**Kick-off: benchtop non-contact nanolitre liquid dispenser**

Screening labs copy small doses of compounds and reagents from a source plate into assay plates. Pipette tips can't place 10 nL reliably, and anything that touches two wells can carry sample over. We will build a dispenser that throws the liquid across a gap. It is a premium instrument, 200 a year. The source ware is used once and will sell in far greater numbers.

**Dispensing**
- Any of 96 source positions to any well of a 96- or 384-well target plate. Plates follow ANSI/SLAS 1 to 4; targets are 14 to 45 mm tall.
- Drops down to 10 nL, 50 a second, each one confirmed.
- At least 70 µL in each source position.
- Liquids: water, ethanol, DMSO and glycerol mixes. Nothing that is reused may touch the sample.
- Priming waste and drips, up to 100 mL, are caught in something the user can take out.

**Place and handling**
- Closed, it fits 520 mm wide, 650 mm deep and 480 mm high, fittings included but not cords.
- Plates are loaded from the front, with nothing reaching more than 140 mm beyond it.
- A shelf hangs 850 mm above the bench; the machine must open for cleaning under it.
- Two people carry it: 40 kg at most.
- The cover lifts with no more than 20 N, stays where it is left, and stops all motion when open.
- Surfaces are wiped with 70% ethanol.

**Connections**
- 230 V mains through an IEC C14 inlet, kept safe from spills.
- Laboratory compressed air, 3 to 10 bar, in 6 mm tube.
- The user works from a bought 12.3 inch tablet, 292 x 201 x 8.5 mm, carried on the machine.
- One USB socket within reach at the front.

# The design

**Throwing a drop without wetting the machine**

A piezo nozzle or a liquid valve would have to be washed between samples. I put the nozzle in the disposable instead: each source well has a 0.1 mm hole in its floor, and a short air pulse from above throws one drop. Until it lands in the target plate, the sample touches only the polypropylene well.

Capillary pressure must hold the liquid between pulses. For ethanol it is at best 4 x 0.022 N/m / 0.1 mm = 0.88 kPa, against less than 0.2 kPa from a full well 13.7 mm deep. A solvent that wets the outside of the hole lowers that margin, so this needs testing.

**Eight channels**

A 96-channel head would be fastest, but a fast valve has a footprint of 37 x 8.4 mm and the columns are 9 mm apart. Its seals would also need twelve times the force. One channel would need another head axis and take eight times as many stops. I use eight valves in a row at 9 mm pitch, on a manifold with eight hollow stainless plungers.

Each plunger ends in a silicone ring with a 4 mm free lip. Squeezing it 0.8 mm, or 20%, takes about 70 N for eight. Air at 0.5 bar on a 6 mm lip pushes back with 1.4 N a well, 11 N in all. The head parks 1 mm above the wells and has 0.8 mm of stroke beyond the squeeze for the give of head and tray.

**What moves**

The source has to be above the target. If the source moved sideways under a fixed head, the target would need half its cross travel. But 96 open wells would be shaken at every change of column, and the tray's free edge would need support at every position. So the source stands still while dispensing and the head steps along it. The target moves in X, Y and Z.

A 384-well plate needs 99 + 2.25 = 101.25 mm each way in X, and 63 + 2.25 = 65.25 mm in Y. The axes give 103 and 67 mm. The Y travel continues outward, so the same axis ejects the tray. The source has its own drawer axis.

**Two plates with one force loop**

A 10 mm base carries the target stage. Four pillars hold an 8 mm deck, with the source drawer under it and the head on top. The 70 N therefore closes through the deck and doesn't load the target stage. An acetal rest under the deck bears the source tray's free edge.

The target's cross beam runs on two rails 340 mm apart. Hung from one rail, an 8 x 46 mm beam carrying about 20 N at 250 mm would droop 0.8 mm. Held at both ends it sags 0.12 mm at mid-span.

Base and deck are aluminium tooling plate, 6.1 and 3.6 kg. In steel they would add over 18 kg and break the mass limit.

**Drives**

All six axes use 15 mm profile rails and NEMA 17 lead screw motors. The four long axes have 8 mm lead, sprung nuts and encoders of 4096 counts, or 0.002 mm a count. The two lifts have 2 mm lead and plain nuts. The target's weight keeps its nut on one flank; the head's nut changes flank as the seals push back, and the screw then simply presses on. The head's lift can push 260 N for the 70 N needed. Its screw should hold without power if thread friction stays above about 0.09.

On each long axis the driven rail is fixed against two dowels; the beam's second rail has none and is set to follow. A mount is tightened with its saddle run up to it, which lines the screw up with the rail.

**Seeing every drop**

A board under the source tray has a light barrier for each well, with 2.7 mm drop holes. Under the plate the tray's floor is closed except for 2.4 mm apertures; a 10 nL drop is 0.27 mm across. One column is lit at a time. The target lift brings a 14 mm plate to 4 mm below the tray.

**Loading plates**

Each tray pushes its own sprung door open. At full travel the rear edge of the source plate is 30 mm outside the front, and that of the target plate 13 mm. A sprung pusher works on one corner and holds the plate against two walls. A fixed pin draws it back 4 mm as the tray comes out. The source pusher has a rigid jaw, as we make that frame. The target's has a spring leaf, because makers' corner radii differ.

**A lid that stays put**

The lid with its tablet is about 5.0 kg, its centre 322 mm before the hinge: 15.8 N·m. Two gas springs of about 175 N at 44 mm give 15.4 N·m. Friction rings on their rods, 8 mm long, add about 5.3 N·m of hold.

It opens 60 degrees. At 90 degrees the front edge would reach 285 + 563 = 848 mm, right at the shelf. An inductive sensor under a lid rib is to cut the supply to motors, valves, ioniser and fan without the processor. The fan runs on for a moment, so it is bought with a finger guard on its inner side.

**Keeping liquid from the mains**

A vacuum-formed polypropylene tray, 12 mm deep, lies in the base below all the source wells and comes out by the lower door. A 3 mm sheet bulkhead separates the plates from the mains, and the power supply hangs on its rear, 52 mm above the base.

**Making 200 a year**

This volume doesn't pay for housing moulds. Shell and lid are 5052 sheet, laser-cut, rolled, welded and powder-coated; the lid has a single radius so that it rolls in one setting. Beams, mounts, saddles and manifold are milled 6061 with stock drill sizes. Chain arms and trough are bent sheet. The tablet's cradle and stand are printed in nylon powder, with walls above 1 mm.

The source frame and wells are injection-moulded because they are consumables. They need draft and even walls, and the core pin of a well forms its orifice.

The main bought parts are motors, rails, nuts, drag chains, valves, the air train, a 24 V 150 W supply, fan, gas springs, buttons and tablet.

**Order of assembly**

1. Fit insets, doors and buttons to the shell.
2. Build the target stage on the base, and the source and head axes on the deck.
3. Join them with the pillars; add bulkhead and supply.
4. Lower the chassis into the shell and screw it from below. Fit feet and rear fittings, then wire and pipe.
5. Build up the lid with its stand, cradle and tablet, hang it, and snap on the gas springs with it open.
6. Set the head gap and check the aim with water.

**Check against the brief**

The model doesn't have the roof over supply and inlet, the carrying grips or the lid sensor's cut-off circuit yet; all three are named below.

- Any source to any target well: reach met, 103 and 67 mm of travel against 101.25 and 65.25; the aim is to be tested.
- Targets 14 to 45 mm tall: met; the tallest passes 10 mm under the source tray. The nests, 128.4 x 86.2 mm, take the largest standard footprint, 128.26 x 85.98 mm.
- Drops of 10 nL, 50 a second, each confirmed: to be tested with every liquid.
- 70 µL: met; the well's long cone alone holds π x 1.6² x 10.6 = 85 µL.
- No reused part touches the sample: met by layout; splashes are to be tested.
- 100 mL of waste: met for catching it, over 210 mL; to be tested for taking it out. On the tray's floor of 181 cm², 100 mL stands about 5.5 mm deep, which leaves over 6 mm of rim; in a tray 7 mm deep it would stand less than 2 mm below the rim. The tray clears the bench by 7.5 mm. Lifting a full one out level, over the lower door's rods, must still be tried.
- Closed size: met, 471 x 585 x 433 mm, from buttons to air inlet.
- Reach at the front: met, 119 mm.
- Under the shelf: met, 754 mm with the lid open.
- Mass: about 31 kg by estimate; to be weighed. Two people have nothing to hold yet, as the shell stands only 7.5 mm above the bench. Grips must be added within the 520 mm width.
- Lid force: about 11 N by estimate, or 14 N with gas springs 10% weak; to be tested.
- Lid stays where left: to be tested. Fully open, gas springs 10% strong push up with 8.2 N·m against 6.2 N·m of weight. The rings hold 2 x 60 N x 24.5 mm = 2.9 N·m there, more than the 2.0 N·m left over. With half the friction the lid would rise by itself over the last few degrees, onto its stop. Each ring must therefore keep at least 2.0 / (2 x 0.0245) = 41 N as it wears, which has to be agreed with the maker.
- Motion stops with the lid open: to be tested for axes, valves and fan, whose supply the sensor should cut directly. That circuit must still be drawn, with a second lid sensor in it, so that one failed part can't keep the motion on. While the fan runs down, its guard covers the blades with slots of 4 mm, too narrow for a fingertip.
- Mains inlet, air, tablet and front USB: met, with a C14 inlet, a 6 mm push-in air fitting, a USB-A socket beside the doors, and a cradle groove of 292.8 x 9 mm for the tablet's 292 x 8.5 mm. The regulator takes 10 bar down to 0 to 0.5 bar.
- Mains safe from spills: missed with the lid up, to be tested with it shut. The bulkhead ends 4 mm above the deck, so with the lid up the supply is open from above. Before release a sheet roof must cover supply and inlet. It has to drain away from the inlet and let the supply's wires and the lid's earth lead through. The fan's air leaves past supply and inlet, and the fan rests while the lid is up, so cooling has to be worked out again.
- Ethanol vapour: open. Waste can stand in the open tray in the same bay as the ioniser, and the bulkhead keeps the fan's draught out. The vapour has to be worked out; if it can ignite, the bay must be vented or the ioniser locked off.
- Wiping with ethanol: to be tested on paint and rubber.
- Cost: not costed.

design.py (build123d, millimetres) builds the pieces and their assembly, and ends with product, the parts list, where each made piece names the folder of its shop programs. Its other words: bodies: what moves as one, the first standing still; joins: how the copies of a body hold; joints: a tree, each at 0 in the pose drawn; stops: copies that meet at the end of a range; loops: pins that close a linkage; couples: gears, screws, belts and cables; followers: pushed along until they touch; springs: their two ends; cables: drawn only; order: each copy with the way it comes from, and how far; show: about six seconds of the product at work; bends: pressed aside as the other moves; yearly: how many are made in a year; spec: the ratings, loads, sizes and flows of such a product. Part 1 of 3:

FILE: design.py
"""Non-contact nanolitre dispenser: air pulses throw drops from a 96-well source plate into a microplate below."""
from collections import defaultdict
from contextlib import contextmanager
from math import asin, cos, degrees, radians, sin, sqrt

from build123d import *


# Housing
WIDTH, DEPTH, CORNER, WALL, SHELL_Z = 471, 575, 43, 2, 7.5
ARCH_R, ARCH_Y, ARCH_Z = 710, 390, -365  # the lid's top face and its axis
LID_T, SEAM, EDGE_R = 4, 1, 0.5
OPENING_W, OPENING_H, OPENING_R, OPENING_Z = 314, 131, 20, 113.5
DOOR_W, DOOR_T, DOOR_SPLIT = 165, 3.5, 129.5
KEY_X, KEY_LOW, KEY_HIGH, KEY_TRAVEL = 119.5, 90, 154, 2
KEYS = {"power button": (-KEY_X, KEY_LOW, "Green"), "source button": (KEY_X, KEY_HIGH, "Blue"), "target button": (KEY_X, KEY_LOW, "Blue")}
INSET_T, USB_PAD, USB_MOUTH, USB_PITCH = 5, 10, (16, 8), 30
INSET_X = DOOR_W / 2 + 0.9
STUDS = [(x, OPENING_Z + z) for x in (104, 148) for z in (-72, 72)]
FLOOR_SCREWS = [(x, y) for x in (-219, 219) for y in (130, 290, 500)] + [(x, y) for x in (-130, 130) for y in (52, 559)]
FEET = [(-150, 82), (150, 82), (-185, 520), (185, 520)]

# Door and lid pivots
DOOR_Y, UPPER_Z, LOWER_Z, ANCHOR = 7.5, 158, 64, 9
ROD_D, ROD_L, CHEEK, CAM, CAM_R = 4, 179, 8, (14, -24), 2
WIRE, COIL_R, COILS, COIL_PITCH, LEGS, PRELOAD = 0.9, 2.8, 16, 1, (10, 12), 70
LEG_LEAN = degrees(asin((DOOR_Y - DOOR_T - WIRE / 2 - COIL_R) / LEGS[1]))
LEG_RISE = degrees(asin((COIL_R + (ROD_D + WIRE) / 2) / ANCHOR))
WINDING = 360 * COILS + 90 + LEG_RISE - LEG_LEAN
RIB_X, RIB_T, RIB_PLAY, LID_OPEN, LID_EARTH = 170, 6, 0.5, 60, (488, 303)
PIVOT_H, SHOULDER, POST_W, POST_T, POST_END = 10, 8, 12, 18, 21
HINGE = (DEPTH - WALL - PIVOT_H, 285)
STRUT_TOP, STRUT_FOOT, BALL_RISE = (520, 275), (HINGE[0], 137), 9  # the gas springs balance the lid within their own friction
STRUT_ROD, FRICTION_D, FRICTION_L, FRICTION_GRIP = 5.98, 10, 8, 0.3  # a gas spring's friction ring is squeezed so far a side by its rod
FRICTION_X, FRICTION_GROOVE = 96, 10.6
LID_STOP, STOP_COLUMN, STOP_REACH = (470, 255), (14, 26), 17  # y and z where the open lid's tails meet their bumpers
BUMPER_Y, BUMPER_H, LID_SENSOR_Y = 54, 3, 68

# Rear wall, x and z
INLET_AT, FAN_AT, PORTS_AT, AIR_AT, VENTS_AT = (110, 100), (-30, 232), (-110, 225), (135, 215), [(-70, 70), (10, 70)]
INLET_CUT, PORTS_CUT, VENT_SLOT, FAN_PITCH, SHELL_EARTH = (27.5, 47.5), (44, 24), (54, 4), 50, (170, 55)

# Tablet, in the plane of the cradle's face
TABLET, CRADLE, BULGE = (292, 201, 8.5), (304, 133, 14), (19, 35, 117)
RIM, LIP, BACK_T = 6, 1.5, 4
SCREEN = Location((0, 32, 303), (39, 0, 0))
STAND_Y, STAND_TOP, STAND_FOOT, STAND_COLUMN, STAND_WALL = 125, 102, (120, 76, 11), (64, 32), 3
RIM_SCREWS = [(x, y) for x in (-149, 149) for y in (25, 124)] + [(x, 3) for x in (-90, 0, 90)]
STAND_SCREWS = [(x, STAND_TOP + y) for x in (-42, 42) for y in (-14, 14)]
CLAMP_SCREWS = [(-135, 80), (135, 80)]
KEEPER_W, KEEPER_T, KEEPER_SCREWS = 40, 2, [(-12, 146), (12, 146)]
KEEPER = Location((0, RIM + TABLET[1] + 0.3 + KEEPER_T, -CRADLE[2] - BACK_T - KEEPER_T), (0, 0, 180))

# Chassis
BASE_T, BED_T, DECK_Z, BAY_Y, BAY_END = 10, 8, 181, 42, 492
BASE_Z = SHELL_Z + WALL
BASE_TOP, DECK_TOP, DECK_W = BASE_Z + BASE_T, DECK_Z + BED_T, WIDTH - 21
PILLAR_D, PILLAR_L, PILLAR_THREAD = 20, DECK_Z - BASE_TOP, 14
PILLARS = [(x, y) for x in (-210, 210) for y in (60, 470)]
BULKHEAD, BULKHEAD_T, BULKHEAD_R, BULKHEAD_X = Pos(0, BAY_END, BASE_TOP), 3, 4, (-150, 70, 150)
SUPPLY, SUPPLY_PITCH = Location((-30, BAY_END + BULKHEAD_T, 120), (-90, 0, 0)), (117, 77)
DRIP_AT, DRIP_WINDOW, DRIP_DEPTH, DRIP_RIM, DRIP_T = Pos(0, 140, BASE_TOP), (132, 148), 12, 7, 1
CABLE_WAY, CABLE_WAY_D, LID_WAY_D, TUBE_BEND = Pos(88, 430, DECK_TOP), 32, 16, 18
CLIP_BORES, LID_CLIP_Y = {"Cable clip": 8, "Head cable clip": 10, "Lid cable clip": 3}, (220, 440)
EARTHS = [Pos(150, 529, BASE_TOP), Pos(180, 543, BASE_TOP)]  # the mains' own screw, and the housing's bond
CONTROLLER, BOARD_T, SPACER = (200, 120), 1.6, 10
CONTROLLER_AT = Pos(-40, 424, DECK_TOP)
CONTROLLER_HOLES = [(x, y) for x in (-95, 0, 95) for y in (-55, 0, 55)]
DRIVES = {"head x": -78, "head z": -52, "source": -26, "target y": 26, "target z": 52, "target x": 78}  # x of each driver on the controller
ENCODED = ["target y", "target x", "source", "head x"]
PLUGS = {**{f"{axis} motor": (x, -52) for axis, x in DRIVES.items()}, **{f"{axis} encoder": (DRIVES[axis] - 7, -19) for axis in ENCODED},
         **{f"{axis} home": (12 * k - 84, 53) for k, axis in enumerate(DRIVES)},
         "lid sensor": (-12, 53), "valves": (20, 53), "regulator": (43, 53), "shut-off": (57, 53), "fan": (69, 53), "hub": (81, 53),
         "supply": (90, 32), "buttons": (-76, 5), "detector": (-27, -6), "ioniser": (20, 6), "usb": (-92, 23)}
AIR_TRAIN = {"Air filter": (440, 36), "Shut-off valve": (360, 30), "Regulator": (255, 50), "Reservoir": (150, 80)}  # y and length
UNIT_PITCH = 16
READER, IONISER = (Location((x, y, DECK_Z), (180, 0, 0)) for x, y in ((112, 185), (103, 107)))  # the target plate is brought under each before a run
HUB = Pos(-195, 385, DECK_TOP)
REST = Location((88, 145, DECK_Z), (180, 0, 0))

# Labware: ANSI/SLAS 1 to 4 (SBS plate, SBS nest, wells 96)
SBS, SBS_H, SBS_FLANGE, SBS_BODY, PITCH = (127.76, 85.48), 14.35, 2.41, (124, 82), 9
NEST, NEST_DEPTH, LEAD_IN, NOTCHES, SBS_R = (128.4, 86.2), 4, 0.8, (80, 116), 3.2
NEST_AT = ((NEST[0] - SBS[0]) / 2, (NEST[1] - SBS[1]) / 2)  # the pusher holds the plate on the left and front walls
PUSHER_X, PUSHER_W, PUSHER_T, PUSHER_OPEN = 62, 10, 7.8, 4
PUSHER_SPANS = {"Source": (-2, 4.5), "Target": (0, 4.5)}  # the source's jaw is rigid; the target's is a leaf, which gives the overtravel
TAB_X, TAB_T, GUIDE_Y = 80, 6, -20  # y from the face of the pusher's tab
SPRING_D, SPRING_WIRE, SPRING_COILS, SPRING_FREE, SPRING_L, SPRING_SEAT = 3.2, 0.4, 26, 34, 25, -12  # 3.5 N on the plate
LEAF_T, LEAF_H, LEAF_R, LEAF_LEGS, LEAF_BENDS, LEAF_FREE = 0.4, 6, 1.6, (12, 18.6, 8), (-8, 53), 4.5  # 3.3 N on the target plate's corner, 1.3 from free
LEAF_Y, LEAF_HOLES = -30, (3, 8)
RELEASE, RELEASE_D, RELEASE_SEAT = (77, 50), 8, 7.97
COLUMNS, ROWS = [PITCH * (k - 5.5) for k in range(12)], [PITCH * (3.5 - k) for k in range(8)]
WELLS = [(x, y) for x in COLUMNS for y in ROWS]
WELL_L, WELL_SEAT, COLLAR_D, COLLAR_FLATS, COLLAR_T, FRAME_WALL, RIB_CRUSH = 13, 5.2, 7.4, 6.8, 1, 1.4, 0.03
FRAME_RIB, FRAME_R, FLANGE_R = (1, 8), 0.6, 0.4
ORIFICE, ORIFICE_L, ORIFICE_Z = 0.1, 0.3, 0.3 - WELL_L
STATION_Y, TRAY_T, SOURCE_NOSE, TARGET_NOSE, SOURCE_Z, TARGET_Z = 170, 10, 46, 50, 131, 70
FLOOR = TRAY_T - NEST_DEPTH
DETECTOR, DETECTOR_Y, DETECTOR_PLUG, DROP_HOLE, APERTURE = (150, 136), 26, (0, 88), 2.7, 2.4
RECESS, RELIEF, RELIEF_W, GROOVE = 3, 3.4, 130, 4.7  # heights in the source tray: the board's seat, and the room over its tracks and over its parts
DETECTOR_HOLES = [(x, y) for x in (-70, 70) for y in (-34, 84)]
SOURCE_W, LAP_X, LAP_Y, LAP_T = 160, 45, (120, 150), 5
LAP_SCREWS, LAP_DOWELS = [(x, 141) for x in (-70, -20, 30)], [(-58, 130), (18, 130)]

# Linear axes: x along the rail, z up from its bed, origin under the carriage
CARRIAGE_L, CARRIAGE_H, CARRIAGE_PITCH, RAIL_W, RAIL_PITCH = 59, 16, 25, 15, 40  # miniature profile rail 15
SCREW_H, SADDLE_TOP, SADDLE_L, SADDLE_W, SADDLE_SINK = 28, 40, 44, 50, 7
SADDLE_PITCH, SIDE_PITCH = (34, 38), 35
MOUNT_T, MOUNT_W, MOUNT_PITCH, MOTOR_PITCH, MOTOR_SINK = 10, 42, 16, 31, 3.5  # NEMA 17
MOTOR_L, LIFT_MOTOR_L, ENCODER_L = 40, 34, 8
NUT_BORE, NUT_PITCH, NUT_FLANGE = 10.5, 16, 3.5
SPRUNG_NUT_BORE, SPRUNG_NUT_PITCH, SPRUNG_NUT_L = 13, 18, 25  # the long axes' anti-backlash nuts
SENSOR_OFFSET, HOME_OVERRUN, HOME_GAP = 13, 4, (CARRIAGE_L - SADDLE_L) / 2
GRIP, THREAD_L = 4, 9.5  # metal under a sunk head, and the blind M4 thread beyond it
DOWEL_D, DOWEL_L, PIN_SEAT, DOWEL_HOLE, LIFT_PITCH = 4, 10, 3.97, 4.03, 14
TRAVEL = {"target y": (-226, 67), "target x": (-103, 103), "source": (-243, 2), "head x": (-100, 1), "lift": (-1, 37)}
LEAD, LIFT_LEAD, RAIL_GAP, DRAWERS = 8, 2, 1, ("source", "target y")
SOURCE_OUT, TARGET_OUT = (TRAVEL[axis][0] * 360 / LEAD for axis in DRAWERS)  # motor angles with the trays out
SOURCE_TAB, TARGET_TAB = (RELEASE[1] + RELEASE_D / 2 - STATION_Y - TRAVEL[axis][0] - PUSHER_OPEN for axis in DRAWERS)
GANTRY_X, BEAM_Y, HEAD_Y, SOURCE_ARM = 170, 334, 298, (-110, 160)
LIFT_X, LIFT_MOTOR, LIFT_SEAT, LIFT_FIXING, LIFT_SENSOR = 23, (6, -44), 17, 42.5, (-20, -12)
HEAD_GAP, SQUEEZE, GIVE = 1, 0.8, 0.8  # head and tray give up to 0.7 under the seals' 70 N
HEAD_DOWN = TRAVEL["lift"][1] - HEAD_GAP - SQUEEZE - GIVE

# Drag chains: links' height and width, inside height and width, bend radius and pitch
CHAIN, HEAD_CHAIN = (11, 22, 7, 16, 18, 17), (15, 27, 10, 20, 38, 20)
CHAINS = {"target y": CHAIN, "target x": CHAIN, "source": CHAIN, "head x": HEAD_CHAIN}
CHAIN_OFFSET, CHAIN_END, CHAIN_FLOOR, CHAIN_HOLES, CHAIN_GAP = 42.5, 20, 1.5, 8, 1
ARM_W, ARM_T, ARM_PITCH, SOURCE_LUG = 26, 2, 12, (-211, 173)
BEAM_W, BEAM_LEDGE, TROUGH, TROUGH_T, TROUGH_PITCH = 46, (-95, 115, 59), (190, 34), 2, 140

# Head
MANIFOLD, GALLERY, GALLERY_L = (44, 84, 24), (-10, -15), 78
PORTS, PORT_D = (GALLERY[0], 0, 7), 2.2  # x of each valve's supply, outlet and exhaust
VALVE_SCREWS, COVER_SCREWS, COVER_H, COVER_SKIRT, COVER_T = (-17, 14), (37, -5), 34, 10, 1
MANIFOLD_Z = DECK_TOP + SCREW_H + LIFT_FIXING - HEAD_DOWN - LIFT_SEAT
SEAL_D, SEAL_BORE, SEAL_LIP, SEAL_T, SEAL_SEAT, SEAL_GRIP = 6.8, 3.7, (4.2, 6), 6, 2, 0.25  # 40 Shore A; the squeeze is a fifth of the free lip
PLUNGER_D, PLUNGER_BORE, SPIGOT_D, SPIGOT_L, SPIGOT_PLAY = 8.5, 2.5, 5, 7, 0.04
PLUNGER_L = MANIFOLD_Z - MANIFOLD[2] - (SOURCE_Z + FLOOR + SBS_H + COLLAR_T + HEAD_GAP + SEAL_T - SEAL_SEAT)

THREAD_PITCH = {2: 0.4, 3: 0.5, 4: 0.7, 5: 0.8, 6: 1, 9.73: 0.907}  # metric coarse and G1/8
ABOVE, BELOW = (Align.CENTER, Align.CENTER, Align.MIN), (Align.CENTER, Align.CENTER, Align.MAX)
RIGHT, LEFT, BACK, FRONT, UP, DOWN = (1, 0, 0), (-1, 0, 0), (0, 1, 0), (0, -1, 0), (0, 0, 1), (0, 0, -1)
FLIP, SIDES = Rot(180, 0, 0), (-1, 1)


def facing(at, z, x=None):
    return Plane(at, x_dir=x or (BACK if z[0] else RIGHT), z_dir=z).location


def grid(across, along, z=0):
    return [Pos(x, y, z) for x in sorted({-across / 2, across / 2}) for y in sorted({-along / 2, along / 2})]


def on_lid(x, y, depth=0):
    rise = sqrt(ARCH_R**2 - (y - ARCH_Y)**2)
    return facing((x, y, ARCH_Z + rise), (0, y - ARCH_Y, rise)) * Pos(0, 0, -depth)


def on_rear(at):
    return facing((at[0], DEPTH, at[1]), BACK, LEFT)


def rail_ends(axis):
    return TRAVEL[axis][0] - CARRIAGE_L / 2, TRAVEL[axis][1] + CARRIAGE_L / 2


def rail_holes(axis):
    start, end = rail_ends(axis)
    gaps = int((end - start - 12) // RAIL_PITCH)
    return [Pos((start + end) / 2 + RAIL_PITCH * (k - gaps / 2), 0) for k in range(gaps + 1)]


def rail_dowels(axis):
    """A rail is pressed against two dowels as it is screwed down."""
    return [hole * Pos(0, (RAIL_W + DOWEL_D) / 2, -BED_T) for hole in (rail_holes(axis)[0], rail_holes(axis)[-1])]


def mount_places(axis):
    start, end = rail_ends(axis)
    return Pos(start - MOUNT_T, 0), Pos(end + MOUNT_T, 0) * Rot(0, 0, 180)


def home_mounts(axis):
    """A drawer homes inward: its sensor stands beside the saddle at the inner end."""
    return [Location((TRAVEL[axis][1] + SADDLE_L / 2 + SENSOR_OFFSET - HOME_OVERRUN, -SADDLE_W / 2 - HOME_GAP - MOUNT_T, 0), (0, 0, 90))] * (axis in DRAWERS)


def chain_height(size):
    """From the bed to the underside of what carries the moving end."""
    return size[0] + 2 * size[4] + CHAIN_GAP


def chain_ends(axis):
    """x of the fixed end, near the middle of the travel, and of the bend's centre, from the moving end."""
    return min(sum(TRAVEL[axis]) / 2, -CHAIN_END - 5), (TRAVEL[axis][1] + CHAIN_END) / 2 + CHAINS[axis][5]


def chain_screws(axis):
    return [CHAIN_AT[axis] * Pos(chain_ends(axis)[0], 0) * p for p in grid(0, CHAIN_HOLES)]


def clip_piece(name):
    """The head's bundle and the tablet's lead have clips of their own sizes."""
    return {"head": "Head cable clip", "lid": "Lid cable clip"}.get(name.split()[0], "Cable clip")


def clip_eye(piece="Cable clip"):
    return Vector(CLIP_BORES[piece] / 2 + 6, 0, CLIP_BORES[piece] / 2 + 1.3)


def chain_clip(axis, side):
    """Holds the leads just before the fixed end."""
    return CHAIN_AT[axis] * Pos(chain_ends(axis)[0] - CHAIN_END - 3, side * clip_eye().X) * Rot(0, 0, -90 * side)


def from_below(places):
    """Seats of the screws that come through a bed from its far side."""
    return [p * Pos(0, 0, -GRIP) * FLIP for p in places]


def mount_screws(mounts):
    return from_below(m * Pos(MOUNT_T / 2, 0) * p for m in mounts for p in grid(0, MOUNT_PITCH))


BEAM = Pos(0, BEAM_Y, BASE_TOP + SADDLE_TOP)
AXES = {
    "target y": facing((-GANTRY_X, BEAM_Y, BASE_TOP), UP, BACK),
    "target x": BEAM * Pos(-LIFT_X, 0, BED_T),
    "source": facing((SOURCE_ARM[0], STATION_Y + SOURCE_ARM[1], DECK_Z), DOWN, BACK),
    "head x": facing((COLUMNS[0] + LIFT_X, HEAD_Y, DECK_TOP), UP, LEFT),
    "target z": facing((-LIFT_X, BEAM_Y - SADDLE_W / 2 - BED_T, TARGET_Z - LIFT_SEAT), FRONT, UP),
    "head z": facing((COLUMNS[0] + LIFT_X, HEAD_Y - SADDLE_W / 2 - BED_T, DECK_TOP + SCREW_H + LIFT_FIXING), FRONT, DOWN),
}
BEAM_SCREWS = [Pos(s * GANTRY_X, 0) * p for s in SIDES for p in grid(*SADDLE_PITCH[::-1], GRIP) if s < 0 or p.position.X > 0]  # two at the idle end
SUPPLY_SCREWS = [SUPPLY * p * FLIP for p in grid(*SUPPLY_PITCH, -BULKHEAD_T)]
BULKHEAD_FEET = [BULKHEAD * Pos(x, 20) for x in BULKHEAD_X]
BULKHEAD_TOPS = [facing((x, BAY_END, DECK_Z + BED_T / 2), BACK) for x in BULKHEAD_X]
IDLE_RAIL = Pos(2 * GANTRY_X, 0) * AXES["target y"]
SOURCE, TARGET, HEAD = Pos(0, STATION_Y, SOURCE_Z), Pos(0, STATION_Y, TARGET_Z), Pos(COLUMNS[0], STATION_Y, MANIFOLD_Z)
DOORS = {"upper door": Pos(0, DOOR_Y, UPPER_Z), "lower door": Pos(0, DOOR_Y, LOWER_Z) * Rot(0, 180, 0)}
SPINDLE = facing((0, 0, SCREW_H), RIGHT)  # the lead screw's line, on a mount's outer face
HOME_SENSOR = SPINDLE * Pos(SENSOR_OFFSET, 0)
NUT_SEAT = Pos(SADDLE_L / 2, 0) * SPINDLE * Rot(0, 0, 45)
LIFT_NUT = Pos(LIFT_SEAT + TRAY_T, LIFT_MOTOR[1]) * SPINDLE
LIFT_SCREWS, LIFT_DOWELS = ([Pos(LIFT_SEAT, 0) * SPINDLE * p for p in pair] for pair in (grid(0, LIFT_PITCH), grid(LIFT_PITCH, 0)))
STOP_PIN = Pos(rail_ends("lift")[1] + 2, 0)
FRICTION_AT = facing((FRICTION_X, 0, BALL_RISE), RIGHT)
SPRING_AT = facing((0, SPRING_SEAT, 2.8), BACK)
LEAF_AT = facing((0, LEAF_Y, PUSHER_T / 2 - 0.4), UP, FRONT)
LEAF_SCREWS = [LEAF_AT * facing((x, -LEAF_T / 2, 0), FRONT) for x in LEAF_HOLES]
LID_STOPS = [facing((s * (RIB_X + STOP_REACH), LID_STOP[0], DECK_TOP), UP, (s, 0, 0)) for s in SIDES]
CHAIN_SIDES = {"target y": (IDLE_RAIL, -1), "target x": (AXES["target x"], 1), "head x": (AXES["head x"], -1)}
CHAIN_AT = {axis: rail * Pos(0, side * (CHAIN_OFFSET + (CHAINS[axis][1] - CHAIN[1]) / 2)) for axis, (rail, side) in CHAIN_SIDES.items()}
CHAIN_AT["source"] = SOURCE * facing((*SOURCE_LUG, -chain_height(CHAIN)), UP, BACK)
TROUGH_AT = facing((-DECK_W / 2 - TROUGH_T, 285, CHAIN_AT["source"].position.Z - TROUGH_T), UP, FRONT)
TROUGH_SCREWS = [facing((-DECK_W / 2, TROUGH_AT.position.Y + s * TROUGH_PITCH / 2, DECK_Z + BED_T / 2), LEFT) for s in SIDES]
ARM_SCREWS = {side: [facing((s * ARM_PITCH / 2, side * SADDLE_W / 2, SCREW_H), (0, side, 0)) for s in SIDES] for side in SIDES}
BULKHEAD_CLIPS = [facing((x, BAY_END, z), FRONT) for x, z in ((-135, 110), (180, 120), (180, 50))]
ARM_CLIPS = [Pos(-10, 160, TRAY_T), Pos(SOURCE_LUG[0] + 31, SOURCE_LUG[1], TRAY_T) * Rot(0, 0, 180)]
SADDLE_CLIPS = {side: facing((0, side * SADDLE_PITCH[1] / 2, SADDLE_TOP), UP, (0, -side, 0)) for side in SIDES}
LID_CLIPS = [on_lid(RIB_T / 2 - RIB_X, y, LID_T + 10) * facing((0, 0, 0), RIGHT, DOWN) for y in LID_CLIP_Y]
CLIPS = {**{f"{axis} chain": chain_clip(axis, side) for axis, side in zip(CHAINS, (-1, 1, -1, 1))},
         **{f"{axis} saddle": AXES[axis] * SADDLE_CLIPS[CHAIN_SIDES[axis][1]] for axis in ("target x", "head x")},
         **dict(zip(("bulkhead left", "bulkhead high", "bulkhead low"), BULKHEAD_CLIPS)), **dict(zip(("lid front", "lid rear"), LID_CLIPS)),
         "beam": BEAM * Pos(187, 0, BED_T) * Rot(0, 0, 180), "arm": SOURCE * ARM_CLIPS[0], "lug": SOURCE * ARM_CLIPS[1]}
POSTS = [facing((s * (RIB_X - (RIB_T + POST_W) / 2 - RIB_PLAY), DEPTH - WALL, HINGE[1]), FRONT) for s in SIDES]
POST_SCREWS = [Pos(7 * s, y) for s in SIDES for y in (POST_END, STRUT_FOOT[1] - HINGE[1] - POST_END)]
AIR_UNITS = {name: Pos(AIR_AT[0], y, DECK_TOP) for name, (y, _) in AIR_TRAIN.items()}
FOOT_SCREWS = [on_lid(x, STAND_Y + y, LID_T) * FLIP for x in (-48, 48) for y in (-18, 18)]
COVER_SEATS = [facing((s * MANIFOLD[0] / 2, t * COVER_SCREWS[0], COVER_SCREWS[1]), (s, 0, 0)) for s in SIDES for t in SIDES]
AIR_PORT = facing((GALLERY[0], -MANIFOLD[1] / 2, GALLERY[1]), FRONT)
EXHAUSTS, EXHAUST_L = [facing((MANIFOLD[0] / 2, y, GALLERY[1]), RIGHT) for y in ROWS], MANIFOLD[0] / 2 - PORTS[2] + 1.5


# Features
def block(xs, ys, zs):
    return Solid.make_box(*(abs(b - a) for a, b in (xs, ys, zs)), Plane((min(xs), min(ys), min(zs))))


def rod(d, start, end):
    return Solid.make_cylinder(d / 2, end - start, Plane.XY.offset(start))


def tapped(d, depth):
    """A blind thread with its core hole, down from z = 0."""
    return rod(d, -depth, 0) + rod(round(d - THREAD_PITCH[d], 1), -depth - 2 * THREAD_PITCH[d], 0)


def sunk(hole, head, grip=GRIP, depth=10):
    """A counterbored hole whose screw head bears on z = 0."""
    return rod(hole, -grip, 0) + rod(head, 0, depth)


def arch(radius):
    return Solid.make_cylinder(radius, 2 * WIDTH, Plane((-WIDTH, ARCH_Y, ARCH_Z), x_dir=DOWN, z_dir=RIGHT))


def plan(inset):
    with BuildPart() as prism:
        with BuildSketch(Plane((0, DEPTH / 2, SHELL_Z))):
            RectangleRounded(WIDTH - 2 * inset, DEPTH - 2 * inset, CORNER - inset)
        extrude(amount=ARCH_R)
    return prism.part.solid()


def angle(width, foot, height, thickness, radius):
    """A sheet with one bend: the foot runs along y, the wall up z."""
    with BuildPart() as part:
        with BuildSketch(Plane.YZ):
            for gap, mode in ((0, Mode.ADD), (thickness, Mode.SUBTRACT)):
                with Locations((gap, gap)):
                    RectangleRounded(2 * foot, 2 * height, radius + thickness - gap, align=Align.MIN, mode=mode)
            Rectangle(foot, height, align=Align.MIN, mode=Mode.INTERSECT)
        extrude(amount=width / 2, both=True)
    return part.part


def each(places, shape):
    return [place * shape for place in places]


# Housing
def cut_shell():
    under_lid = arch(ARCH_R - LID_T - SEAM)
    middle = plan(WALL / 2) & under_lid & Pos(0, -4) * under_lid  # the seam opens to 2 at the rear, where the lid swings past
    walls = [Solid.thicken(face, s * WALL / 2) for face in middle.faces() if abs(face.normal_at().Z) < 0.01 for s in SIDES]
    with BuildPart() as shell:
        add(walls)
        with BuildSketch(Plane.XZ):
            with Locations((0, OPENING_Z)):
                RectangleRounded(OPENING_W, OPENING_H, OPENING_R)
        extrude(amount=-WALL, mode=Mode.SUBTRACT)
        with BuildSketch(Plane.XZ.offset(-DEPTH)):  # inlets, ports, fan, vents, earth and hinge screws
            with Locations(INLET_AT):
                Rectangle(*INLET_CUT)
            with Locations(PORTS_AT):
                Rectangle(*PORTS_CUT)
            with Locations(AIR_AT):
                Circle(7.2)
            with Locations(FAN_AT, *VENTS_AT), GridLocations(0, 7, 1, 6):
                SlotOverall(*VENT_SLOT)
            with Locations(FAN_AT), GridLocations(FAN_PITCH, FAN_PITCH, 2, 2):
                Circle(2.6)
            with Locations(SHELL_EARTH, *[(p.position.X, p.position.Z) for screw in POST_SCREWS for p in each(POSTS, screw)]):
                Circle(2.25)
        extrude(amount=WALL, mode=Mode.SUBTRACT)
    return shell.part


def make_shell():
    with BuildPart() as shell:
        add(cut_shell())
        walls = shell.faces().filter_by(lambda face: face.area > 5000)
        outlines = [edge for wall in walls for edge in wall.outer_wire().edges() if abs(edge.tangent_at().Z) < 0.9]
        front, *_, rear = walls.sort_by(Axis.Y)
        openings = front.inner_wires() + rear.inner_wires().filter_by(lambda wire: wire.bounding_box().size.X > VENT_SLOT[0] - 1)
        fillet(outlines + openings.edges(), EDGE_R)
    return shell.part


def make_floor_frame():
    """Welded into the shell's lower edge; the base is screwed onto it"""
    with BuildPart() as frame:
        with BuildSketch(Plane.XY.offset(SHELL_Z)):
            with Locations((0, DEPTH / 2)):
                RectangleRounded(WIDTH - 2 * WALL, DEPTH - 2 * WALL, CORNER - WALL)
            with Locations((0, BAY_Y + 20)):
                RectangleRounded(WIDTH - 56, DEPTH - BAY_Y - 48, 20, align=(Align.CENTER, Align.MIN), mode=Mode.SUBTRACT)
            with Locations(FLOOR_SCREWS):
                Circle(2.6, mode=Mode.SUBTRACT)
        extrude(amount=WALL)
    return frame.part


def cut_lid():
    underside = arch(ARCH_R - LID_T).faces().filter_by(GeomType.CYLINDER)[0] & plan(0)
    with BuildPart() as lid:
        thicken(underside.face(), LID_T)
        with Locations(FOOT_SCREWS):
            Hole(2.25, 2 * LID_T)
        with Locations(on_lid(0, STAND_Y)):  # for the tablet's cable
            Hole(LID_WAY_D / 2, 2 * LID_T)
    return lid.part


def make_lid():
    with BuildPart() as lid:
        add(cut_lid())
        fillet([edge for face in lid.faces().sort_by(SortBy.AREA)[-2:] for edge in face.outer_wire().edges()], EDGE_R)
    return lid.part


def make_lid_rib():
    """Stiffens the lid; shut, its leg rests on a bumper, and open, its tail lies under the lid stop"""
    heel = [Vector(HINGE) + Vector(p).rotate(Axis.Z, LID_OPEN + 8) for p in ((PIVOT_H - POST_T, 9), (PIVOT_H - POST_T, 30), (PIVOT_H + 14, 110))]
    tail = [Vector(HINGE) + (Vector(LID_STOP) + p - HINGE).rotate(Axis.Z, LID_OPEN) for p in ((22, 0), (-7, 0), (-7, -8), (21, -18))]
    foot = DECK_TOP + BUMPER_H
    with BuildPart() as rib:
        with BuildSketch(Plane.YZ):
            Polygon((46, foot), (460, foot), (460, 350), (46, 350), align=None)
            with Locations((ARCH_Y, ARCH_Z)):
                Circle(ARCH_R - LID_T - 20, mode=Mode.SUBTRACT)
            Polygon((46, foot), (76, foot), (90, 280), (46, 280), align=None)
            Polygon((430, 325), (500, 270), *tail, (HINGE[0] + 6, HINGE[1] - 4), (HINGE[0], HINGE[1] + 7), *heel, align=None)
            with Locations(HINGE):
                Circle(8.5)
                Circle(3.1, mode=Mode.SUBTRACT)
            with Locations(STRUT_TOP):
                Circle(3, mode=Mode.SUBTRACT)
            with Locations(LID_EARTH, *[(p.position.Y, p.position.Z) for p in LID_CLIPS]):
                Circle(2, mode=Mode.SUBTRACT)
            with Locations((ARCH_Y, ARCH_Z)):
                Circle(ARCH_R - LID_T, mode=Mode.INTERSECT)
        extrude(amount=RIB_T / 2, both=True)
    return rib.part


def make_hinge_post():
    """Carries the lid's pivot and the gas spring's foot"""
    drop = HINGE[1] - STRUT_FOOT[1]
    with BuildPart() as post:
        with BuildSketch() as outline:
            with Locations((0, -drop / 2)):
                Rectangle(POST_W, drop + 2 * POST_END)
            for middle, length in ((POST_END, 12), (-drop - 9, 2 * POST_END - 6)):
                with Locations((0, middle)):
                    Rectangle(POST_W + 2 * (RIB_T + RIB_PLAY), length)
            fillet(outline.vertices().filter_by_position(Axis.X, -POST_W / 2 - 1, POST_W / 2 + 1), 4.5)
        extrude(amount=POST_T)
        for y, d in ((0, 5), (-drop, 6)):
            with Locations(facing((0, y, PIVOT_H), RIGHT)):
                Hole(d / 2)
        add(each(POST_SCREWS, FLIP * tapped(4, THREAD_L)), mode=Mode.SUBTRACT)
    return post.part


def make_lid_stop():
    """Stands on the deck; a bumper under its head stops the open lid, far from the hinge"""
    half, seat, nose = STOP_COLUMN[0] / 2, LID_STOP[1] + BUMPER_H - DECK_TOP, -STOP_REACH - 6
    with BuildPart() as stop:
        with BuildSketch(Plane.XZ) as outline:
            Polygon((-half, 0), (half, 0), (half, seat + 8), (nose, seat + 8), (nose, seat), (-half, seat), align=None)
            fillet(outline.vertices().sort_by_distance((-half, seat))[0], 4.5)
        extrude(amount=STOP_COLUMN[1] / 2, both=True)
        add(each(grid(0, UNIT_PITCH), FLIP * tapped(4, THREAD_L)), mode=Mode.SUBTRACT)
    return stop.part


def inset(side):
    heights = (OPENING_Z - 78, OPENING_Z + 78)
    with BuildPart() as part:
        with BuildSketch(Plane.XZ):
            with Locations((0, OPENING_Z)):
                RectangleRounded(OPENING_W - 2 * SEAM, OPENING_H - 2 * SEAM, OPENING_R - SEAM)
            with Locations((side * (INSET_X + WIDTH / 2), OPENING_Z)):
                Rectangle(WIDTH, WIDTH, mode=Mode.INTERSECT)
        extrude(amount=-WALL)
        add(block((side * INSET_X, side * (OPENING_W / 2 + 3)), (WALL, INSET_T), heights))  # flange
        add(block((side * INSET_X, side * (INSET_X + 10)), (WALL, 21), heights))  # carries the door rods
        with Locations([door * facing((s * INSET_X, y, 0), RIGHT) for door in DOORS.values() for y in (0, ANCHOR) for s in SIDES]):
            Hole(ROD_D / 2 + 0.05, ROD_L / 2 - INSET_X + 0.5)
        add(each([facing((side * x, WALL + 1, z), FRONT) for x, z in STUDS], sunk(4.8, 7)), mode=Mode.SUBTRACT)
        with Locations(facing((side * KEY_X, 0, KEY_LOW), FRONT)):
            Hole(12.6)
    return part.part


def make_left_inset():
    with BuildPart() as part:
        add(inset(-1))
        socket = Plane(facing((-KEY_X, USB_PAD, KEY_HIGH), BACK))
        with BuildSketch(socket):
            RectangleRounded(2 * (KEY_X - INSET_X - 7), 16, 2)
        extrude(amount=INSET_T - USB_PAD)
        fillet([e for e in part.edges().filter_by(Axis.Y) if abs(e.center().X + INSET_X + 10) < 0.01 and abs(e.center().Z - KEY_HIGH) < 9], 6.5)
        with BuildSketch(socket):
            RectangleRounded(*USB_MOUTH, 1.6)
        extrude(amount=-USB_PAD, mode=Mode.SUBTRACT)
        add(each([socket.location * p for p in grid(USB_PITCH, 0)], tapped(3, 5.5)), mode=Mode.SUBTRACT)
    return part.part


def make_right_inset():
    with BuildPart() as part:
        add(inset(1))
        with Locations(facing((KEY_X, 0, KEY_HIGH), FRONT)):
            Hole(12.6)
    return part.part


def door(short, long):
    """A flap about its rod: the long side swings out, the short side in."""
    with BuildPart() as part:
        with BuildSketch(Plane.XZ.offset(DOOR_Y)):
            with Locations((0, (short - long) / 2)):
                RectangleRounded(DOOR_W, short + long, 2)
        extrude(amount=-DOOR_T)
        chamfer(part.faces().sort_by(Axis.Y)[0].edges(), 0.5)
        back = DOOR_T - DOOR_Y
        add(block((-DOOR_W / 2, DOOR_W / 2), (WALL - DOOR_Y, back), (short - 2, short + 3)))  # lip that shuts on the shell
        for s in SIDES:  # eyes, and pads that stop on the anchor rod
            across = (s * (DOOR_W / 2 - CHEEK), s * DOOR_W / 2)
            add([block(across, (back, 4), (-4, 4)), block(across, (back, -ROD_D / 2), (4, ANCHOR + 3))])
        with Locations(Rot(0, 90, 0)):
            Hole(ROD_D / 2 + 0.1)
    return part.part


def make_upper_door():
    with BuildPart() as part:
        add(door(OPENING_Z + OPENING_H / 2 - SEAM - UPPER_Z, UPPER_Z - DOOR_SPLIT - SEAM / 2))
        # cams ride on the source tray and hold the door over the wells
        add([block((s * (DOOR_W / 2 - CHEEK), s * DOOR_W / 2), (DOOR_T - DOOR_Y, CAM[0]), (CAM[1], -4)) for s in SIDES])
        fillet(part.edges().filter_by(Axis.X).group_by(Axis.Y)[-1].group_by(Axis.Z)[0], CAM_R)
    return part.part


def make_lower_door():
    return door(LOWER_Z - OPENING_Z + OPENING_H / 2 - SEAM, DOOR_SPLIT - SEAM / 2 - LOWER_Z)


def make_door_rod():
    with BuildPart() as part:
        Cylinder(ROD_D / 2, ROD_L, rotation=(0, 90, 0))
    return part.part


def make_door_spring():
    """Wound about z; the first leg lies on the anchor rod, the second on the door."""
    height = COIL_PITCH * WINDING / 360
    with BuildPart() as spring:
        add(rod(2 * COIL_R + WIRE, -WIRE / 2, height + WIRE / 2))
        add(facing((COIL_R - 0.01, 0, 0), FRONT) * rod(WIRE - 0.01, 0, LEGS[0]))
        add(Rot(0, 0, WINDING) * facing((COIL_R - 0.01, 0, height), BACK) * rod(WIRE - 0.01, 0, LEGS[1]))
        Hole(COIL_R - WIRE / 2)
    return spring.part


def cradle_outline():
    with BuildSketch() as outline:
        Rectangle(*CRADLE[:2], align=(Align.CENTER, Align.MIN))
        fillet(outline.vertices().group_by(Axis.Y)[0], 10)
        fillet(outline.vertices().group_by(Axis.Y)[-1], 3)
        with Locations((CRADLE[0] / 2, BULGE[1])):
            Rectangle(BULGE[0], BULGE[2] - BULGE[1], align=Align.MIN)
        fillet(outline.vertices().filter_by_position(Axis.Y, *BULGE[1:]), 5)
    return outline.sketch


def make_cradle():
    with BuildPart() as cradle:
        extrude(cradle_outline(), CRADLE[2], dir=DOWN)
        with BuildSketch():
            with Locations((0, RIM + 1)):
                RectangleRounded(TABLET[0] - 5, TABLET[1], 3, align=(Align.CENTER, Align.MIN))
        extrude(amount=-CRADLE[2], mode=Mode.SUBTRACT)
        chamfer(cradle.faces().sort_by(Axis.Z)[-1].edges(), 0.5)
        with BuildSketch(Plane.XY.offset(-LIP)):  # the tablet's groove
            with Locations((0, RIM)):
                RectangleRounded(TABLET[0] + 0.8, TABLET[1], 6, align=(Align.CENTER, Align.MIN))
        extrude(amount=-TABLET[2] - 0.5, mode=Mode.SUBTRACT)
        add(block((TABLET[0] / 2 - 3, CRADLE[0] / 2 + BULGE[0] - 3), (BULGE[1] + 4, BULGE[2] - 4), (-CRADLE[2], -LIP)), mode=Mode.SUBTRACT)  # plug room
        with Locations([(*p, -CRADLE[2]) for p in RIM_SCREWS]):
            Hole(0.85, 8)
    return cradle.part


def make_cradle_back():
    with BuildPart() as plate:
        extrude(cradle_outline(), BACK_T, dir=UP)
        add(Pos(0, CRADLE[1]) * slab((KEEPER_W + 4, 44), 4, 0, BACK_T))  # tongue for the keeper
        add(Pos(CRADLE[0] / 2 + BULGE[0] - 18, sum(BULGE[1:]) / 2) * slab((28, BULGE[2] - BULGE[1] - 8), 3, 0, BACK_T), mode=Mode.SUBTRACT)  # the plug goes in from behind
        for places, d in ((RIM_SCREWS, 2.6), (STAND_SCREWS, 4.2), (CLAMP_SCREWS + KEEPER_SCREWS, 4), ([(0, STAND_TOP)], LID_WAY_D)):
            with Locations(places):
                Hole(d / 2)
    return plate.part


def make_tablet_keeper():
    """Hooks the tablet's top edge from behind"""
    with BuildPart() as keeper:
        add(angle(KEEPER_W, KEEPER.position.Y - KEEPER_SCREWS[0][1] + 8, 15.5, KEEPER_T, KEEPER_T))
        with Locations([KEEPER.inverse() * Pos(*p) for p in KEEPER_SCREWS]):
            Hole(2.5)
    return keeper.part


def make_stand():
    top, foot, upright = Plane(SCREEN).offset(-CRADLE[2] - BACK_T), Plane(on_lid(0, STAND_Y, -STAND_FOOT[2])), Plane((0, STAND_Y, DECK_TOP))
    seats = [top.location * Pos(*p) for p in STAND_SCREWS] + [p * Pos(0, 0, -LID_T) for p in FOOT_SCREWS]
    with BuildPart() as stand:
        with BuildSketch(foot):
            RectangleRounded(*STAND_FOOT[:2], 10)
        extrude(amount=-STAND_FOOT[2] - 2)
        fillet(stand.faces().sort_by(SortBy.AREA)[-2:].sort_by(Axis.Z)[-1].edges(), 1.5)
        with BuildSketch(upright):  # hollow column and flange
            RectangleRounded(*STAND_COLUMN, 10)
        extrude(amount=250)
        split(bisect_by=top, keep=Keep.BOTTOM)
        with BuildSketch(top):
            with Locations((0, STAND_TOP)):
                RectangleRounded(98, 50, 6)
        extrude(amount=-4)
        with BuildSketch(upright):
            RectangleRounded(*(size - 2 * STAND_WALL for size in STAND_COLUMN), 10 - STAND_WALL)
        extrude(amount=250, mode=Mode.SUBTRACT)
        with BuildSketch(foot.offset(-STAND_WALL)):  # hollow foot with two ribs
            RectangleRounded(*(size - 2 * STAND_WALL for size in STAND_FOOT[:2]), 10 - STAND_WALL)
            with GridLocations(0, 36, 1, 2):
                Rectangle(STAND_FOOT[0], STAND_WALL, mode=Mode.SUBTRACT)
        extrude(amount=-STAND_FOOT[2], mode=Mode.SUBTRACT)
        add(each(seats, rod(8, -9.5, 0)))
        add(arch(ARCH_R), mode=Mode.SUBTRACT)
        with Locations(seats):
            Hole(1.4, 9.6)
    return stand.part


# Chassis and axes
def axis_holes(axis, place):
    """What a bed needs for one axis: threads and dowel seats for the rail, and sunk holes for the mounts."""
    return [*each([place * p for p in rail_holes(axis)], rod(3, -BASE_T, 0)), *each([place * p for p in rail_dowels(axis)], rod(PIN_SEAT, BED_T - BASE_T, BED_T)),
            *each(mount_screws(place * m for m in (*mount_places(axis), *home_mounts(axis))), sunk(4.5, 8))]


def make_base():
    with BuildPart() as base:
        with BuildSketch(Plane.XY.offset(BASE_Z)):
            with Locations((0, DEPTH / 2)):
                RectangleRounded(WIDTH - 9, DEPTH - 9, CORNER - 4.5)
            RectangleRounded(OPENING_W + 16, 2 * BAY_Y, 5, mode=Mode.SUBTRACT)
            with Locations((0, DRIP_AT.position.Y)):
                RectangleRounded(*DRIP_WINDOW, 10, mode=Mode.SUBTRACT)
        extrude(amount=BASE_T)
        add(axis_holes("target y", AXES["target y"]), mode=Mode.SUBTRACT)
        add(each(from_below(Pos(*p, BASE_TOP) for p in PILLARS), sunk(6.6, 11)), mode=Mode.SUBTRACT)
        for places, d in (([IDLE_RAIL * p for p in rail_holes("target y")] + chain_screws("target y"), 3),
                          ([*FLOOR_SCREWS, *FEET, *EARTHS, *BULKHEAD_FEET, CLIPS["target y chain"]], 4), ([RELEASE], RELEASE_SEAT)):
            with Locations(places):
                Hole(d / 2)
    return base.part


def make_deck():
    with BuildPart() as deck:
        with BuildSketch(Plane.XY.offset(DECK_Z)):
            with Locations((0, BAY_Y)):
                RectangleRounded(DECK_W, BAY_END - BAY_Y, 10, align=(Align.CENTER, Align.MIN))
            with Locations((0, HEAD_Y - 22)):  # the head's window
                RectangleRounded(156, 204, 6, align=(Align.CENTER, Align.MAX), mode=Mode.SUBTRACT)
                RectangleRounded(200, 70, 3, align=(Align.CENTER, Align.MAX), mode=Mode.SUBTRACT)
        extrude(amount=BED_T)
        add(axis_holes("source", AXES["source"]) + axis_holes("head x", AXES["head x"]), mode=Mode.SUBTRACT)
        add(each([Pos(*p, DECK_Z + GRIP) for p in PILLARS], sunk(6.6, 11)), mode=Mode.SUBTRACT)
        seats = [u * p for u in (*AIR_UNITS.values(), READER, IONISER, REST, HUB, *LID_STOPS) for p in grid(0, UNIT_PITCH)]
        add(each(from_below(seats), sunk(4.5, 8)), mode=Mode.SUBTRACT)
        add(each(BULKHEAD_TOPS + TROUGH_SCREWS, tapped(4, THREAD_L)), mode=Mode.SUBTRACT)
        for places, d in (([CONTROLLER_AT * Pos(*p) for p in CONTROLLER_HOLES] + chain_screws("head x"), 3), ([CLIPS["head x chain"]], 4),
                          ([(RIB_X, LID_SENSOR_Y)], 12), ([RELEASE], RELEASE_SEAT), ([CABLE_WAY], CABLE_WAY_D)):
            with Locations(places):
                Hole(d / 2)
    return deck.part


def make_bulkhead():
    """Parts the wet bay from the mains and the fan's draught, and carries the supply above the floor."""
    with BuildPart() as wall:
        add(angle(WIDTH - 9, 28, DECK_TOP - BASE_TOP + 4, BULKHEAD_T, BULKHEAD_R))
        for places, d in ((BULKHEAD_FEET + BULKHEAD_TOPS, 5), (SUPPLY_SCREWS, 3.4), (BULKHEAD_CLIPS, 4)):
            with Locations([BULKHEAD.inverse() * p for p in places]):
                Hole(d / 2, 2 * BULKHEAD_T)
    return wall.part


def drip_room(wall=0):
    with BuildPart() as room:
        with BuildSketch(Plane.XY.offset(DRIP_T - wall)):
            RectangleRounded(*(size - 1 - 2 * (DRIP_T - wall) for size in DRIP_WINDOW), 9 + wall)
        extrude(amount=-DRIP_DEPTH, taper=5)
        fillet(room.edges().group_by(Axis.Z)[0], 3 + wall)
    return room.part


def make_drip_tray():
    """Lies loose in the base under all source wells; takes drips and priming shots, 210 mL, and comes out by the lower door."""
    with BuildPart() as tray:
        add([slab([size + 2 * DRIP_RIM for size in DRIP_WINDOW], 1, 0, DRIP_T), drip_room(DRIP_T)])
        add(drip_room(), mode=Mode.SUBTRACT)
    return tray.part


def make_pillar():
    with BuildPart() as pillar:
        Cylinder(PILLAR_D / 2, PILLAR_L, align=ABOVE)
        chamfer(pillar.edges().filter_by(GeomType.CIRCLE), 0.5)
        add(each([FLIP, Pos(0, 0, PILLAR_L)], tapped(6, PILLAR_THREAD)), mode=Mode.SUBTRACT)
    return pillar.part


def make_cross_beam():
    """The cross axis' drag chain lies on its rear ledge."""
    x, y, (left, right, back) = GANTRY_X + SADDLE_W / 2 - 0.5, BEAM_W / 2, BEAM_LEDGE
    with BuildPart() as beam:
        with BuildSketch() as outline:
            Polygon((-x, -y), (x, -y), (x, y), (right, y), (right, back), (left, back), (left, y), (-x, y), align=None)
            fillet(outline.vertices().filter_by_position(Axis.X, left, right), 7)
        extrude(amount=BED_T)
        add(axis_holes("target x", Pos(-LIFT_X, 0, BED_T)) + each(BEAM_SCREWS, sunk(4.5, 8)), mode=Mode.SUBTRACT)
        for places, d in ((chain_screws("target x"), 3), ([CLIPS["beam"], CLIPS["target x chain"]], 4)):
            with Locations([BEAM.inverse() * p for p in places]):
                Hole(d / 2)
    return beam.part


def chain_arm(size):
    """Screwed to a saddle's side; the chain's moving end hangs under its flange."""
    drop, reach = chain_height(size) + ARM_T - SCREW_H, CHAIN_OFFSET - (SADDLE_W + CHAIN[1]) / 2 + size[1]
    with BuildPart() as arm:
        add(angle(ARM_W, reach, drop + 7, ARM_T, ARM_T))
        for places, d in (([facing((0, 0, drop), FRONT) * p for p in grid(ARM_PITCH, 0)], 4.5), ([Pos(0, reach - size[1] / 2) * p for p in grid(0, CHAIN_HOLES)], 3.4)):
            with Locations(places):
                Hole(d / 2, 2 * ARM_T)
    return arm.part


def make_chain_arm():
    return chain_arm(CHAIN)


def make_head_chain_arm():
    return chain_arm(HEAD_CHAIN)


def make_chain_trough():
    """Hangs from the deck's edge and bears the source tray's drag chain."""
    with BuildPart() as trough:
        add(angle(*TROUGH, DECK_TOP + 3 - TROUGH_AT.position.Z, TROUGH_T, TROUGH_T))
        for places, d in ((TROUGH_SCREWS, 5), (chain_screws("source"), 3), ([CLIPS["source chain"]], 4)):
            with Locations([TROUGH_AT.inverse() * p for p in places]):
                Hole(d / 2, 2 * TROUGH_T)
    return trough.part

def mount(height, bore):
    with BuildPart() as part:
        add(block((0, MOUNT_T), (-MOUNT_W / 2, MOUNT_W / 2), (0, height)))
        with Locations(SPINDLE):
            Hole(bore / 2)
        add(each(grid(0, MOUNT_PITCH), Pos(MOUNT_T / 2, 0) * FLIP * tapped(4, THREAD_L)), mode=Mode.SUBTRACT)
    return part.part


def make_motor_mount():
    with BuildPart() as part:
        add(mount(SCREW_H + MOUNT_W / 2, 22.2))
        add(each([SPINDLE * p for p in grid(MOTOR_PITCH, MOTOR_PITCH, MOUNT_T - MOTOR_SINK)], sunk(3.4, 6, MOUNT_T)), mode=Mode.SUBTRACT)
    return part.part


def make_end_mount():
    with BuildPart() as part:
        add(mount(SADDLE_TOP - 2, 10))
        with Locations(HOME_SENSOR):
            Hole(2.5)
    return part.part


def carriage_block(length, width):
    with BuildPart() as part:
        add(block((-length / 2, length / 2), (-width / 2, width / 2), (CARRIAGE_H, SADDLE_TOP)))
        add(each(grid(CARRIAGE_PITCH, CARRIAGE_PITCH, SADDLE_TOP - SADDLE_SINK), sunk(3.4, 6, SADDLE_TOP)), mode=Mode.SUBTRACT)
    return part.part


def nut_block(threads):
    with BuildPart() as part:
        add(carriage_block(SADDLE_L, SADDLE_W))
        with Locations(NUT_SEAT):
            Hole(SPRUNG_NUT_BORE / 2)
        add(each([NUT_SEAT * p for p in grid(0, SPRUNG_NUT_PITCH)], tapped(3, 7.5)) + each(threads, tapped(4, THREAD_L)), mode=Mode.SUBTRACT)
    return part.part


def make_saddle():
    return nut_block(grid(*SADDLE_PITCH, SADDLE_TOP) + ARM_SCREWS[-1])


def make_cross_saddle():
    """Either side takes an upright or a chain arm."""
    uprights = [facing((x * SIDE_PITCH / 2, s * SADDLE_W / 2, SCREW_H), (0, s, 0)) for x in SIDES for s in SIDES]
    return nut_block([*uprights, *ARM_SCREWS[-1], *ARM_SCREWS[1], *SADDLE_CLIPS.values()])


def make_lift_block():
    with BuildPart() as part:
        add(carriage_block(2 * LIFT_SEAT, 2 * LIFT_SEAT))
        add(each(LIFT_SCREWS, tapped(4, THREAD_L)), mode=Mode.SUBTRACT)
        add(each(LIFT_DOWELS, rod(PIN_SEAT, -DOWEL_L / 2 - 0.5, 0) + rod(3.8, -DOWEL_L / 2 - 1.5, 0)), mode=Mode.SUBTRACT)
    return part.part


def make_upright():
    with BuildPart() as part:
        add(block((rail_ends("lift")[0], STOP_PIN.position.X + 5), (LIFT_MOTOR[1] - 22, 24), (-BED_T, 0)))
        add(each(mount_screws([Pos(*LIFT_MOTOR)]) + [Pos(LIFT_FIXING, 0) * p for p in grid(0, SIDE_PITCH, GRIP - BED_T)], sunk(4.5, 8)), mode=Mode.SUBTRACT)
        for places, d in ((rail_holes("lift"), 3), ([STOP_PIN], PIN_SEAT), ([LIFT_SENSOR], 5)):
            with Locations(places):
                Hole(d / 2)
    return part.part


# Trays and labware
def nest(tab):
    """The room of an SBS nest: lead-in, relieved corners, gripper notches and the pusher's channel."""
    wall = tab + SPRING_SEAT + SPRING_L
    with BuildPart() as room:
        with BuildSketch(Plane.XY.offset(FLOOR)):
            with Locations(NEST_AT):
                Rectangle(*NEST)
                RectangleRounded(*NOTCHES, 6)
                with GridLocations(NEST[0], NEST[1] - 3, 2, 2):
                    Circle(3.2)
            with Locations((PUSHER_X - PUSHER_W / 2 - 0.1, wall)):
                for size in ((PUSHER_W + 0.2, wall - 33), (2 * PUSHER_W, wall - tab + 4)):
                    RectangleRounded(*size, 2.2, align=(Align.MIN, Align.MAX))
        extrude(amount=NEST_DEPTH)
        for grow in (0, LEAD_IN):
            with BuildSketch(Plane((*NEST_AT, TRAY_T - LEAD_IN + grow))):
                Rectangle(NEST[0] + 2 * grow, NEST[1] + 2 * grow)
        loft()
        add(Pos(PUSHER_X, tab + GUIDE_Y) * rod(3, 0, FLOOR))
    return room.part


def pusher(nose, span):
    """A sprung slide; as the tray comes right out, the release pin holds its tab back."""
    half = PUSHER_W / 2
    with BuildPart() as part:
        with BuildSketch() as outline:
            Polygon(*nose, (half, 0), (TAB_X - PUSHER_X, 0), (TAB_X - PUSHER_X, TAB_T), (-half, TAB_T), align=None)
            fillet(outline.vertices().sort_by_distance((half, 0))[0], 1.7)
            with Locations((0, GUIDE_Y - sum(span) / 2)):
                SlotOverall(span[1] - span[0] + 4, 4.3, rotation=90, mode=Mode.SUBTRACT)
        extrude(amount=PUSHER_T)
        add(SPRING_AT * rod(SPRING_D + 0.3, 0, SPRING_L), mode=Mode.SUBTRACT)
    return part.part


def make_pusher_spring():
    return unit([rod(SPRING_D, 0, SPRING_L)], [rod(SPRING_D - 2 * SPRING_WIRE, 0, SPRING_L)])


def make_source_pusher():
    half, jaw = PUSHER_W / 2, sum(SBS) / 2 - (2 - sqrt(2)) * SBS_R - PUSHER_X - SOURCE_TAB
    return pusher([(-half, jaw + half), (half - 1, jaw - half + 1), (half, jaw - half + 1)], PUSHER_SPANS["Source"])


def make_target_pusher():
    """Closes onto its guide screw; the jaw leaf lies in the rebate of its nose."""
    tip = LEAF_Y - LEAF_LEGS[0]
    with BuildPart() as part:
        add(pusher([(s * PUSHER_W / 2, tip) for s in SIDES], PUSHER_SPANS["Target"]))
        with BuildSketch(), Locations((LEAF_T / 2, LEAF_Y + 2)):
            RectangleRounded(PUSHER_W, 2 * LEAF_LEGS[0], 1.7, align=Align.MAX)
        extrude(amount=PUSHER_T, mode=Mode.SUBTRACT)
        with Locations(LEAF_SCREWS):
            Hole(1)
    return part.part


def make_jaw_leaf():
    """Its slanted toe presses the corner of any maker's plate, R1.6 to R4.8; x runs along its foot."""
    corners = [Vector()]
    for leg, turn in zip(LEAF_LEGS, (0, LEAF_BENDS[0], sum(LEAF_BENDS))):
        corners.append(corners[-1] + Vector(leg, 0).rotate(Axis.Z, turn))
    with BuildPart() as leaf:
        with BuildLine():
            FilletPolyline(corners, radius=LEAF_R + LEAF_T / 2)
        with BuildSketch(Plane.YZ):
            Rectangle(LEAF_T, LEAF_H)
        sweep()
        with Locations([LEAF_AT.inverse() * p for p in LEAF_SCREWS]):
            Hole(1.2)
    return leaf.part


def lift_holes(place):
    """What a piece on a lift needs: two sunk holes, two dowel holes, and the nut's bore and threads."""
    nut = place * LIFT_NUT
    return [nut * rod(NUT_BORE, -TRAY_T, 0), *each([nut * p for p in grid(NUT_PITCH, 0)], rod(3, -TRAY_T, 0)),
            *each([place * p * Pos(0, 0, GRIP) for p in LIFT_SCREWS], sunk(4.5, 7.5)), *each([place * p for p in LIFT_DOWELS], rod(DOWEL_HOLE, 0, TRAY_T))]


def make_target_tray():
    lift = TARGET.inverse() * AXES["target z"]
    tail, wing = lift.position.Y - CARRIAGE_H - 0.3, TARGET_TAB + SPRING_SEAT + SPRING_L + 5
    with BuildPart() as tray:
        with BuildSketch() as outline:
            Polygon((-70, -TARGET_NOSE), (70, -TARGET_NOSE), (70, wing), (50, wing), (40, tail), (-36, tail), (-70, 62), align=None)
            fillet(outline.vertices(), 3)
            RectangleRounded(104, 64, 8, mode=Mode.SUBTRACT)
        extrude(amount=TRAY_T)
        add([nest(TARGET_TAB), *lift_holes(lift)], mode=Mode.SUBTRACT)
    return tray.part
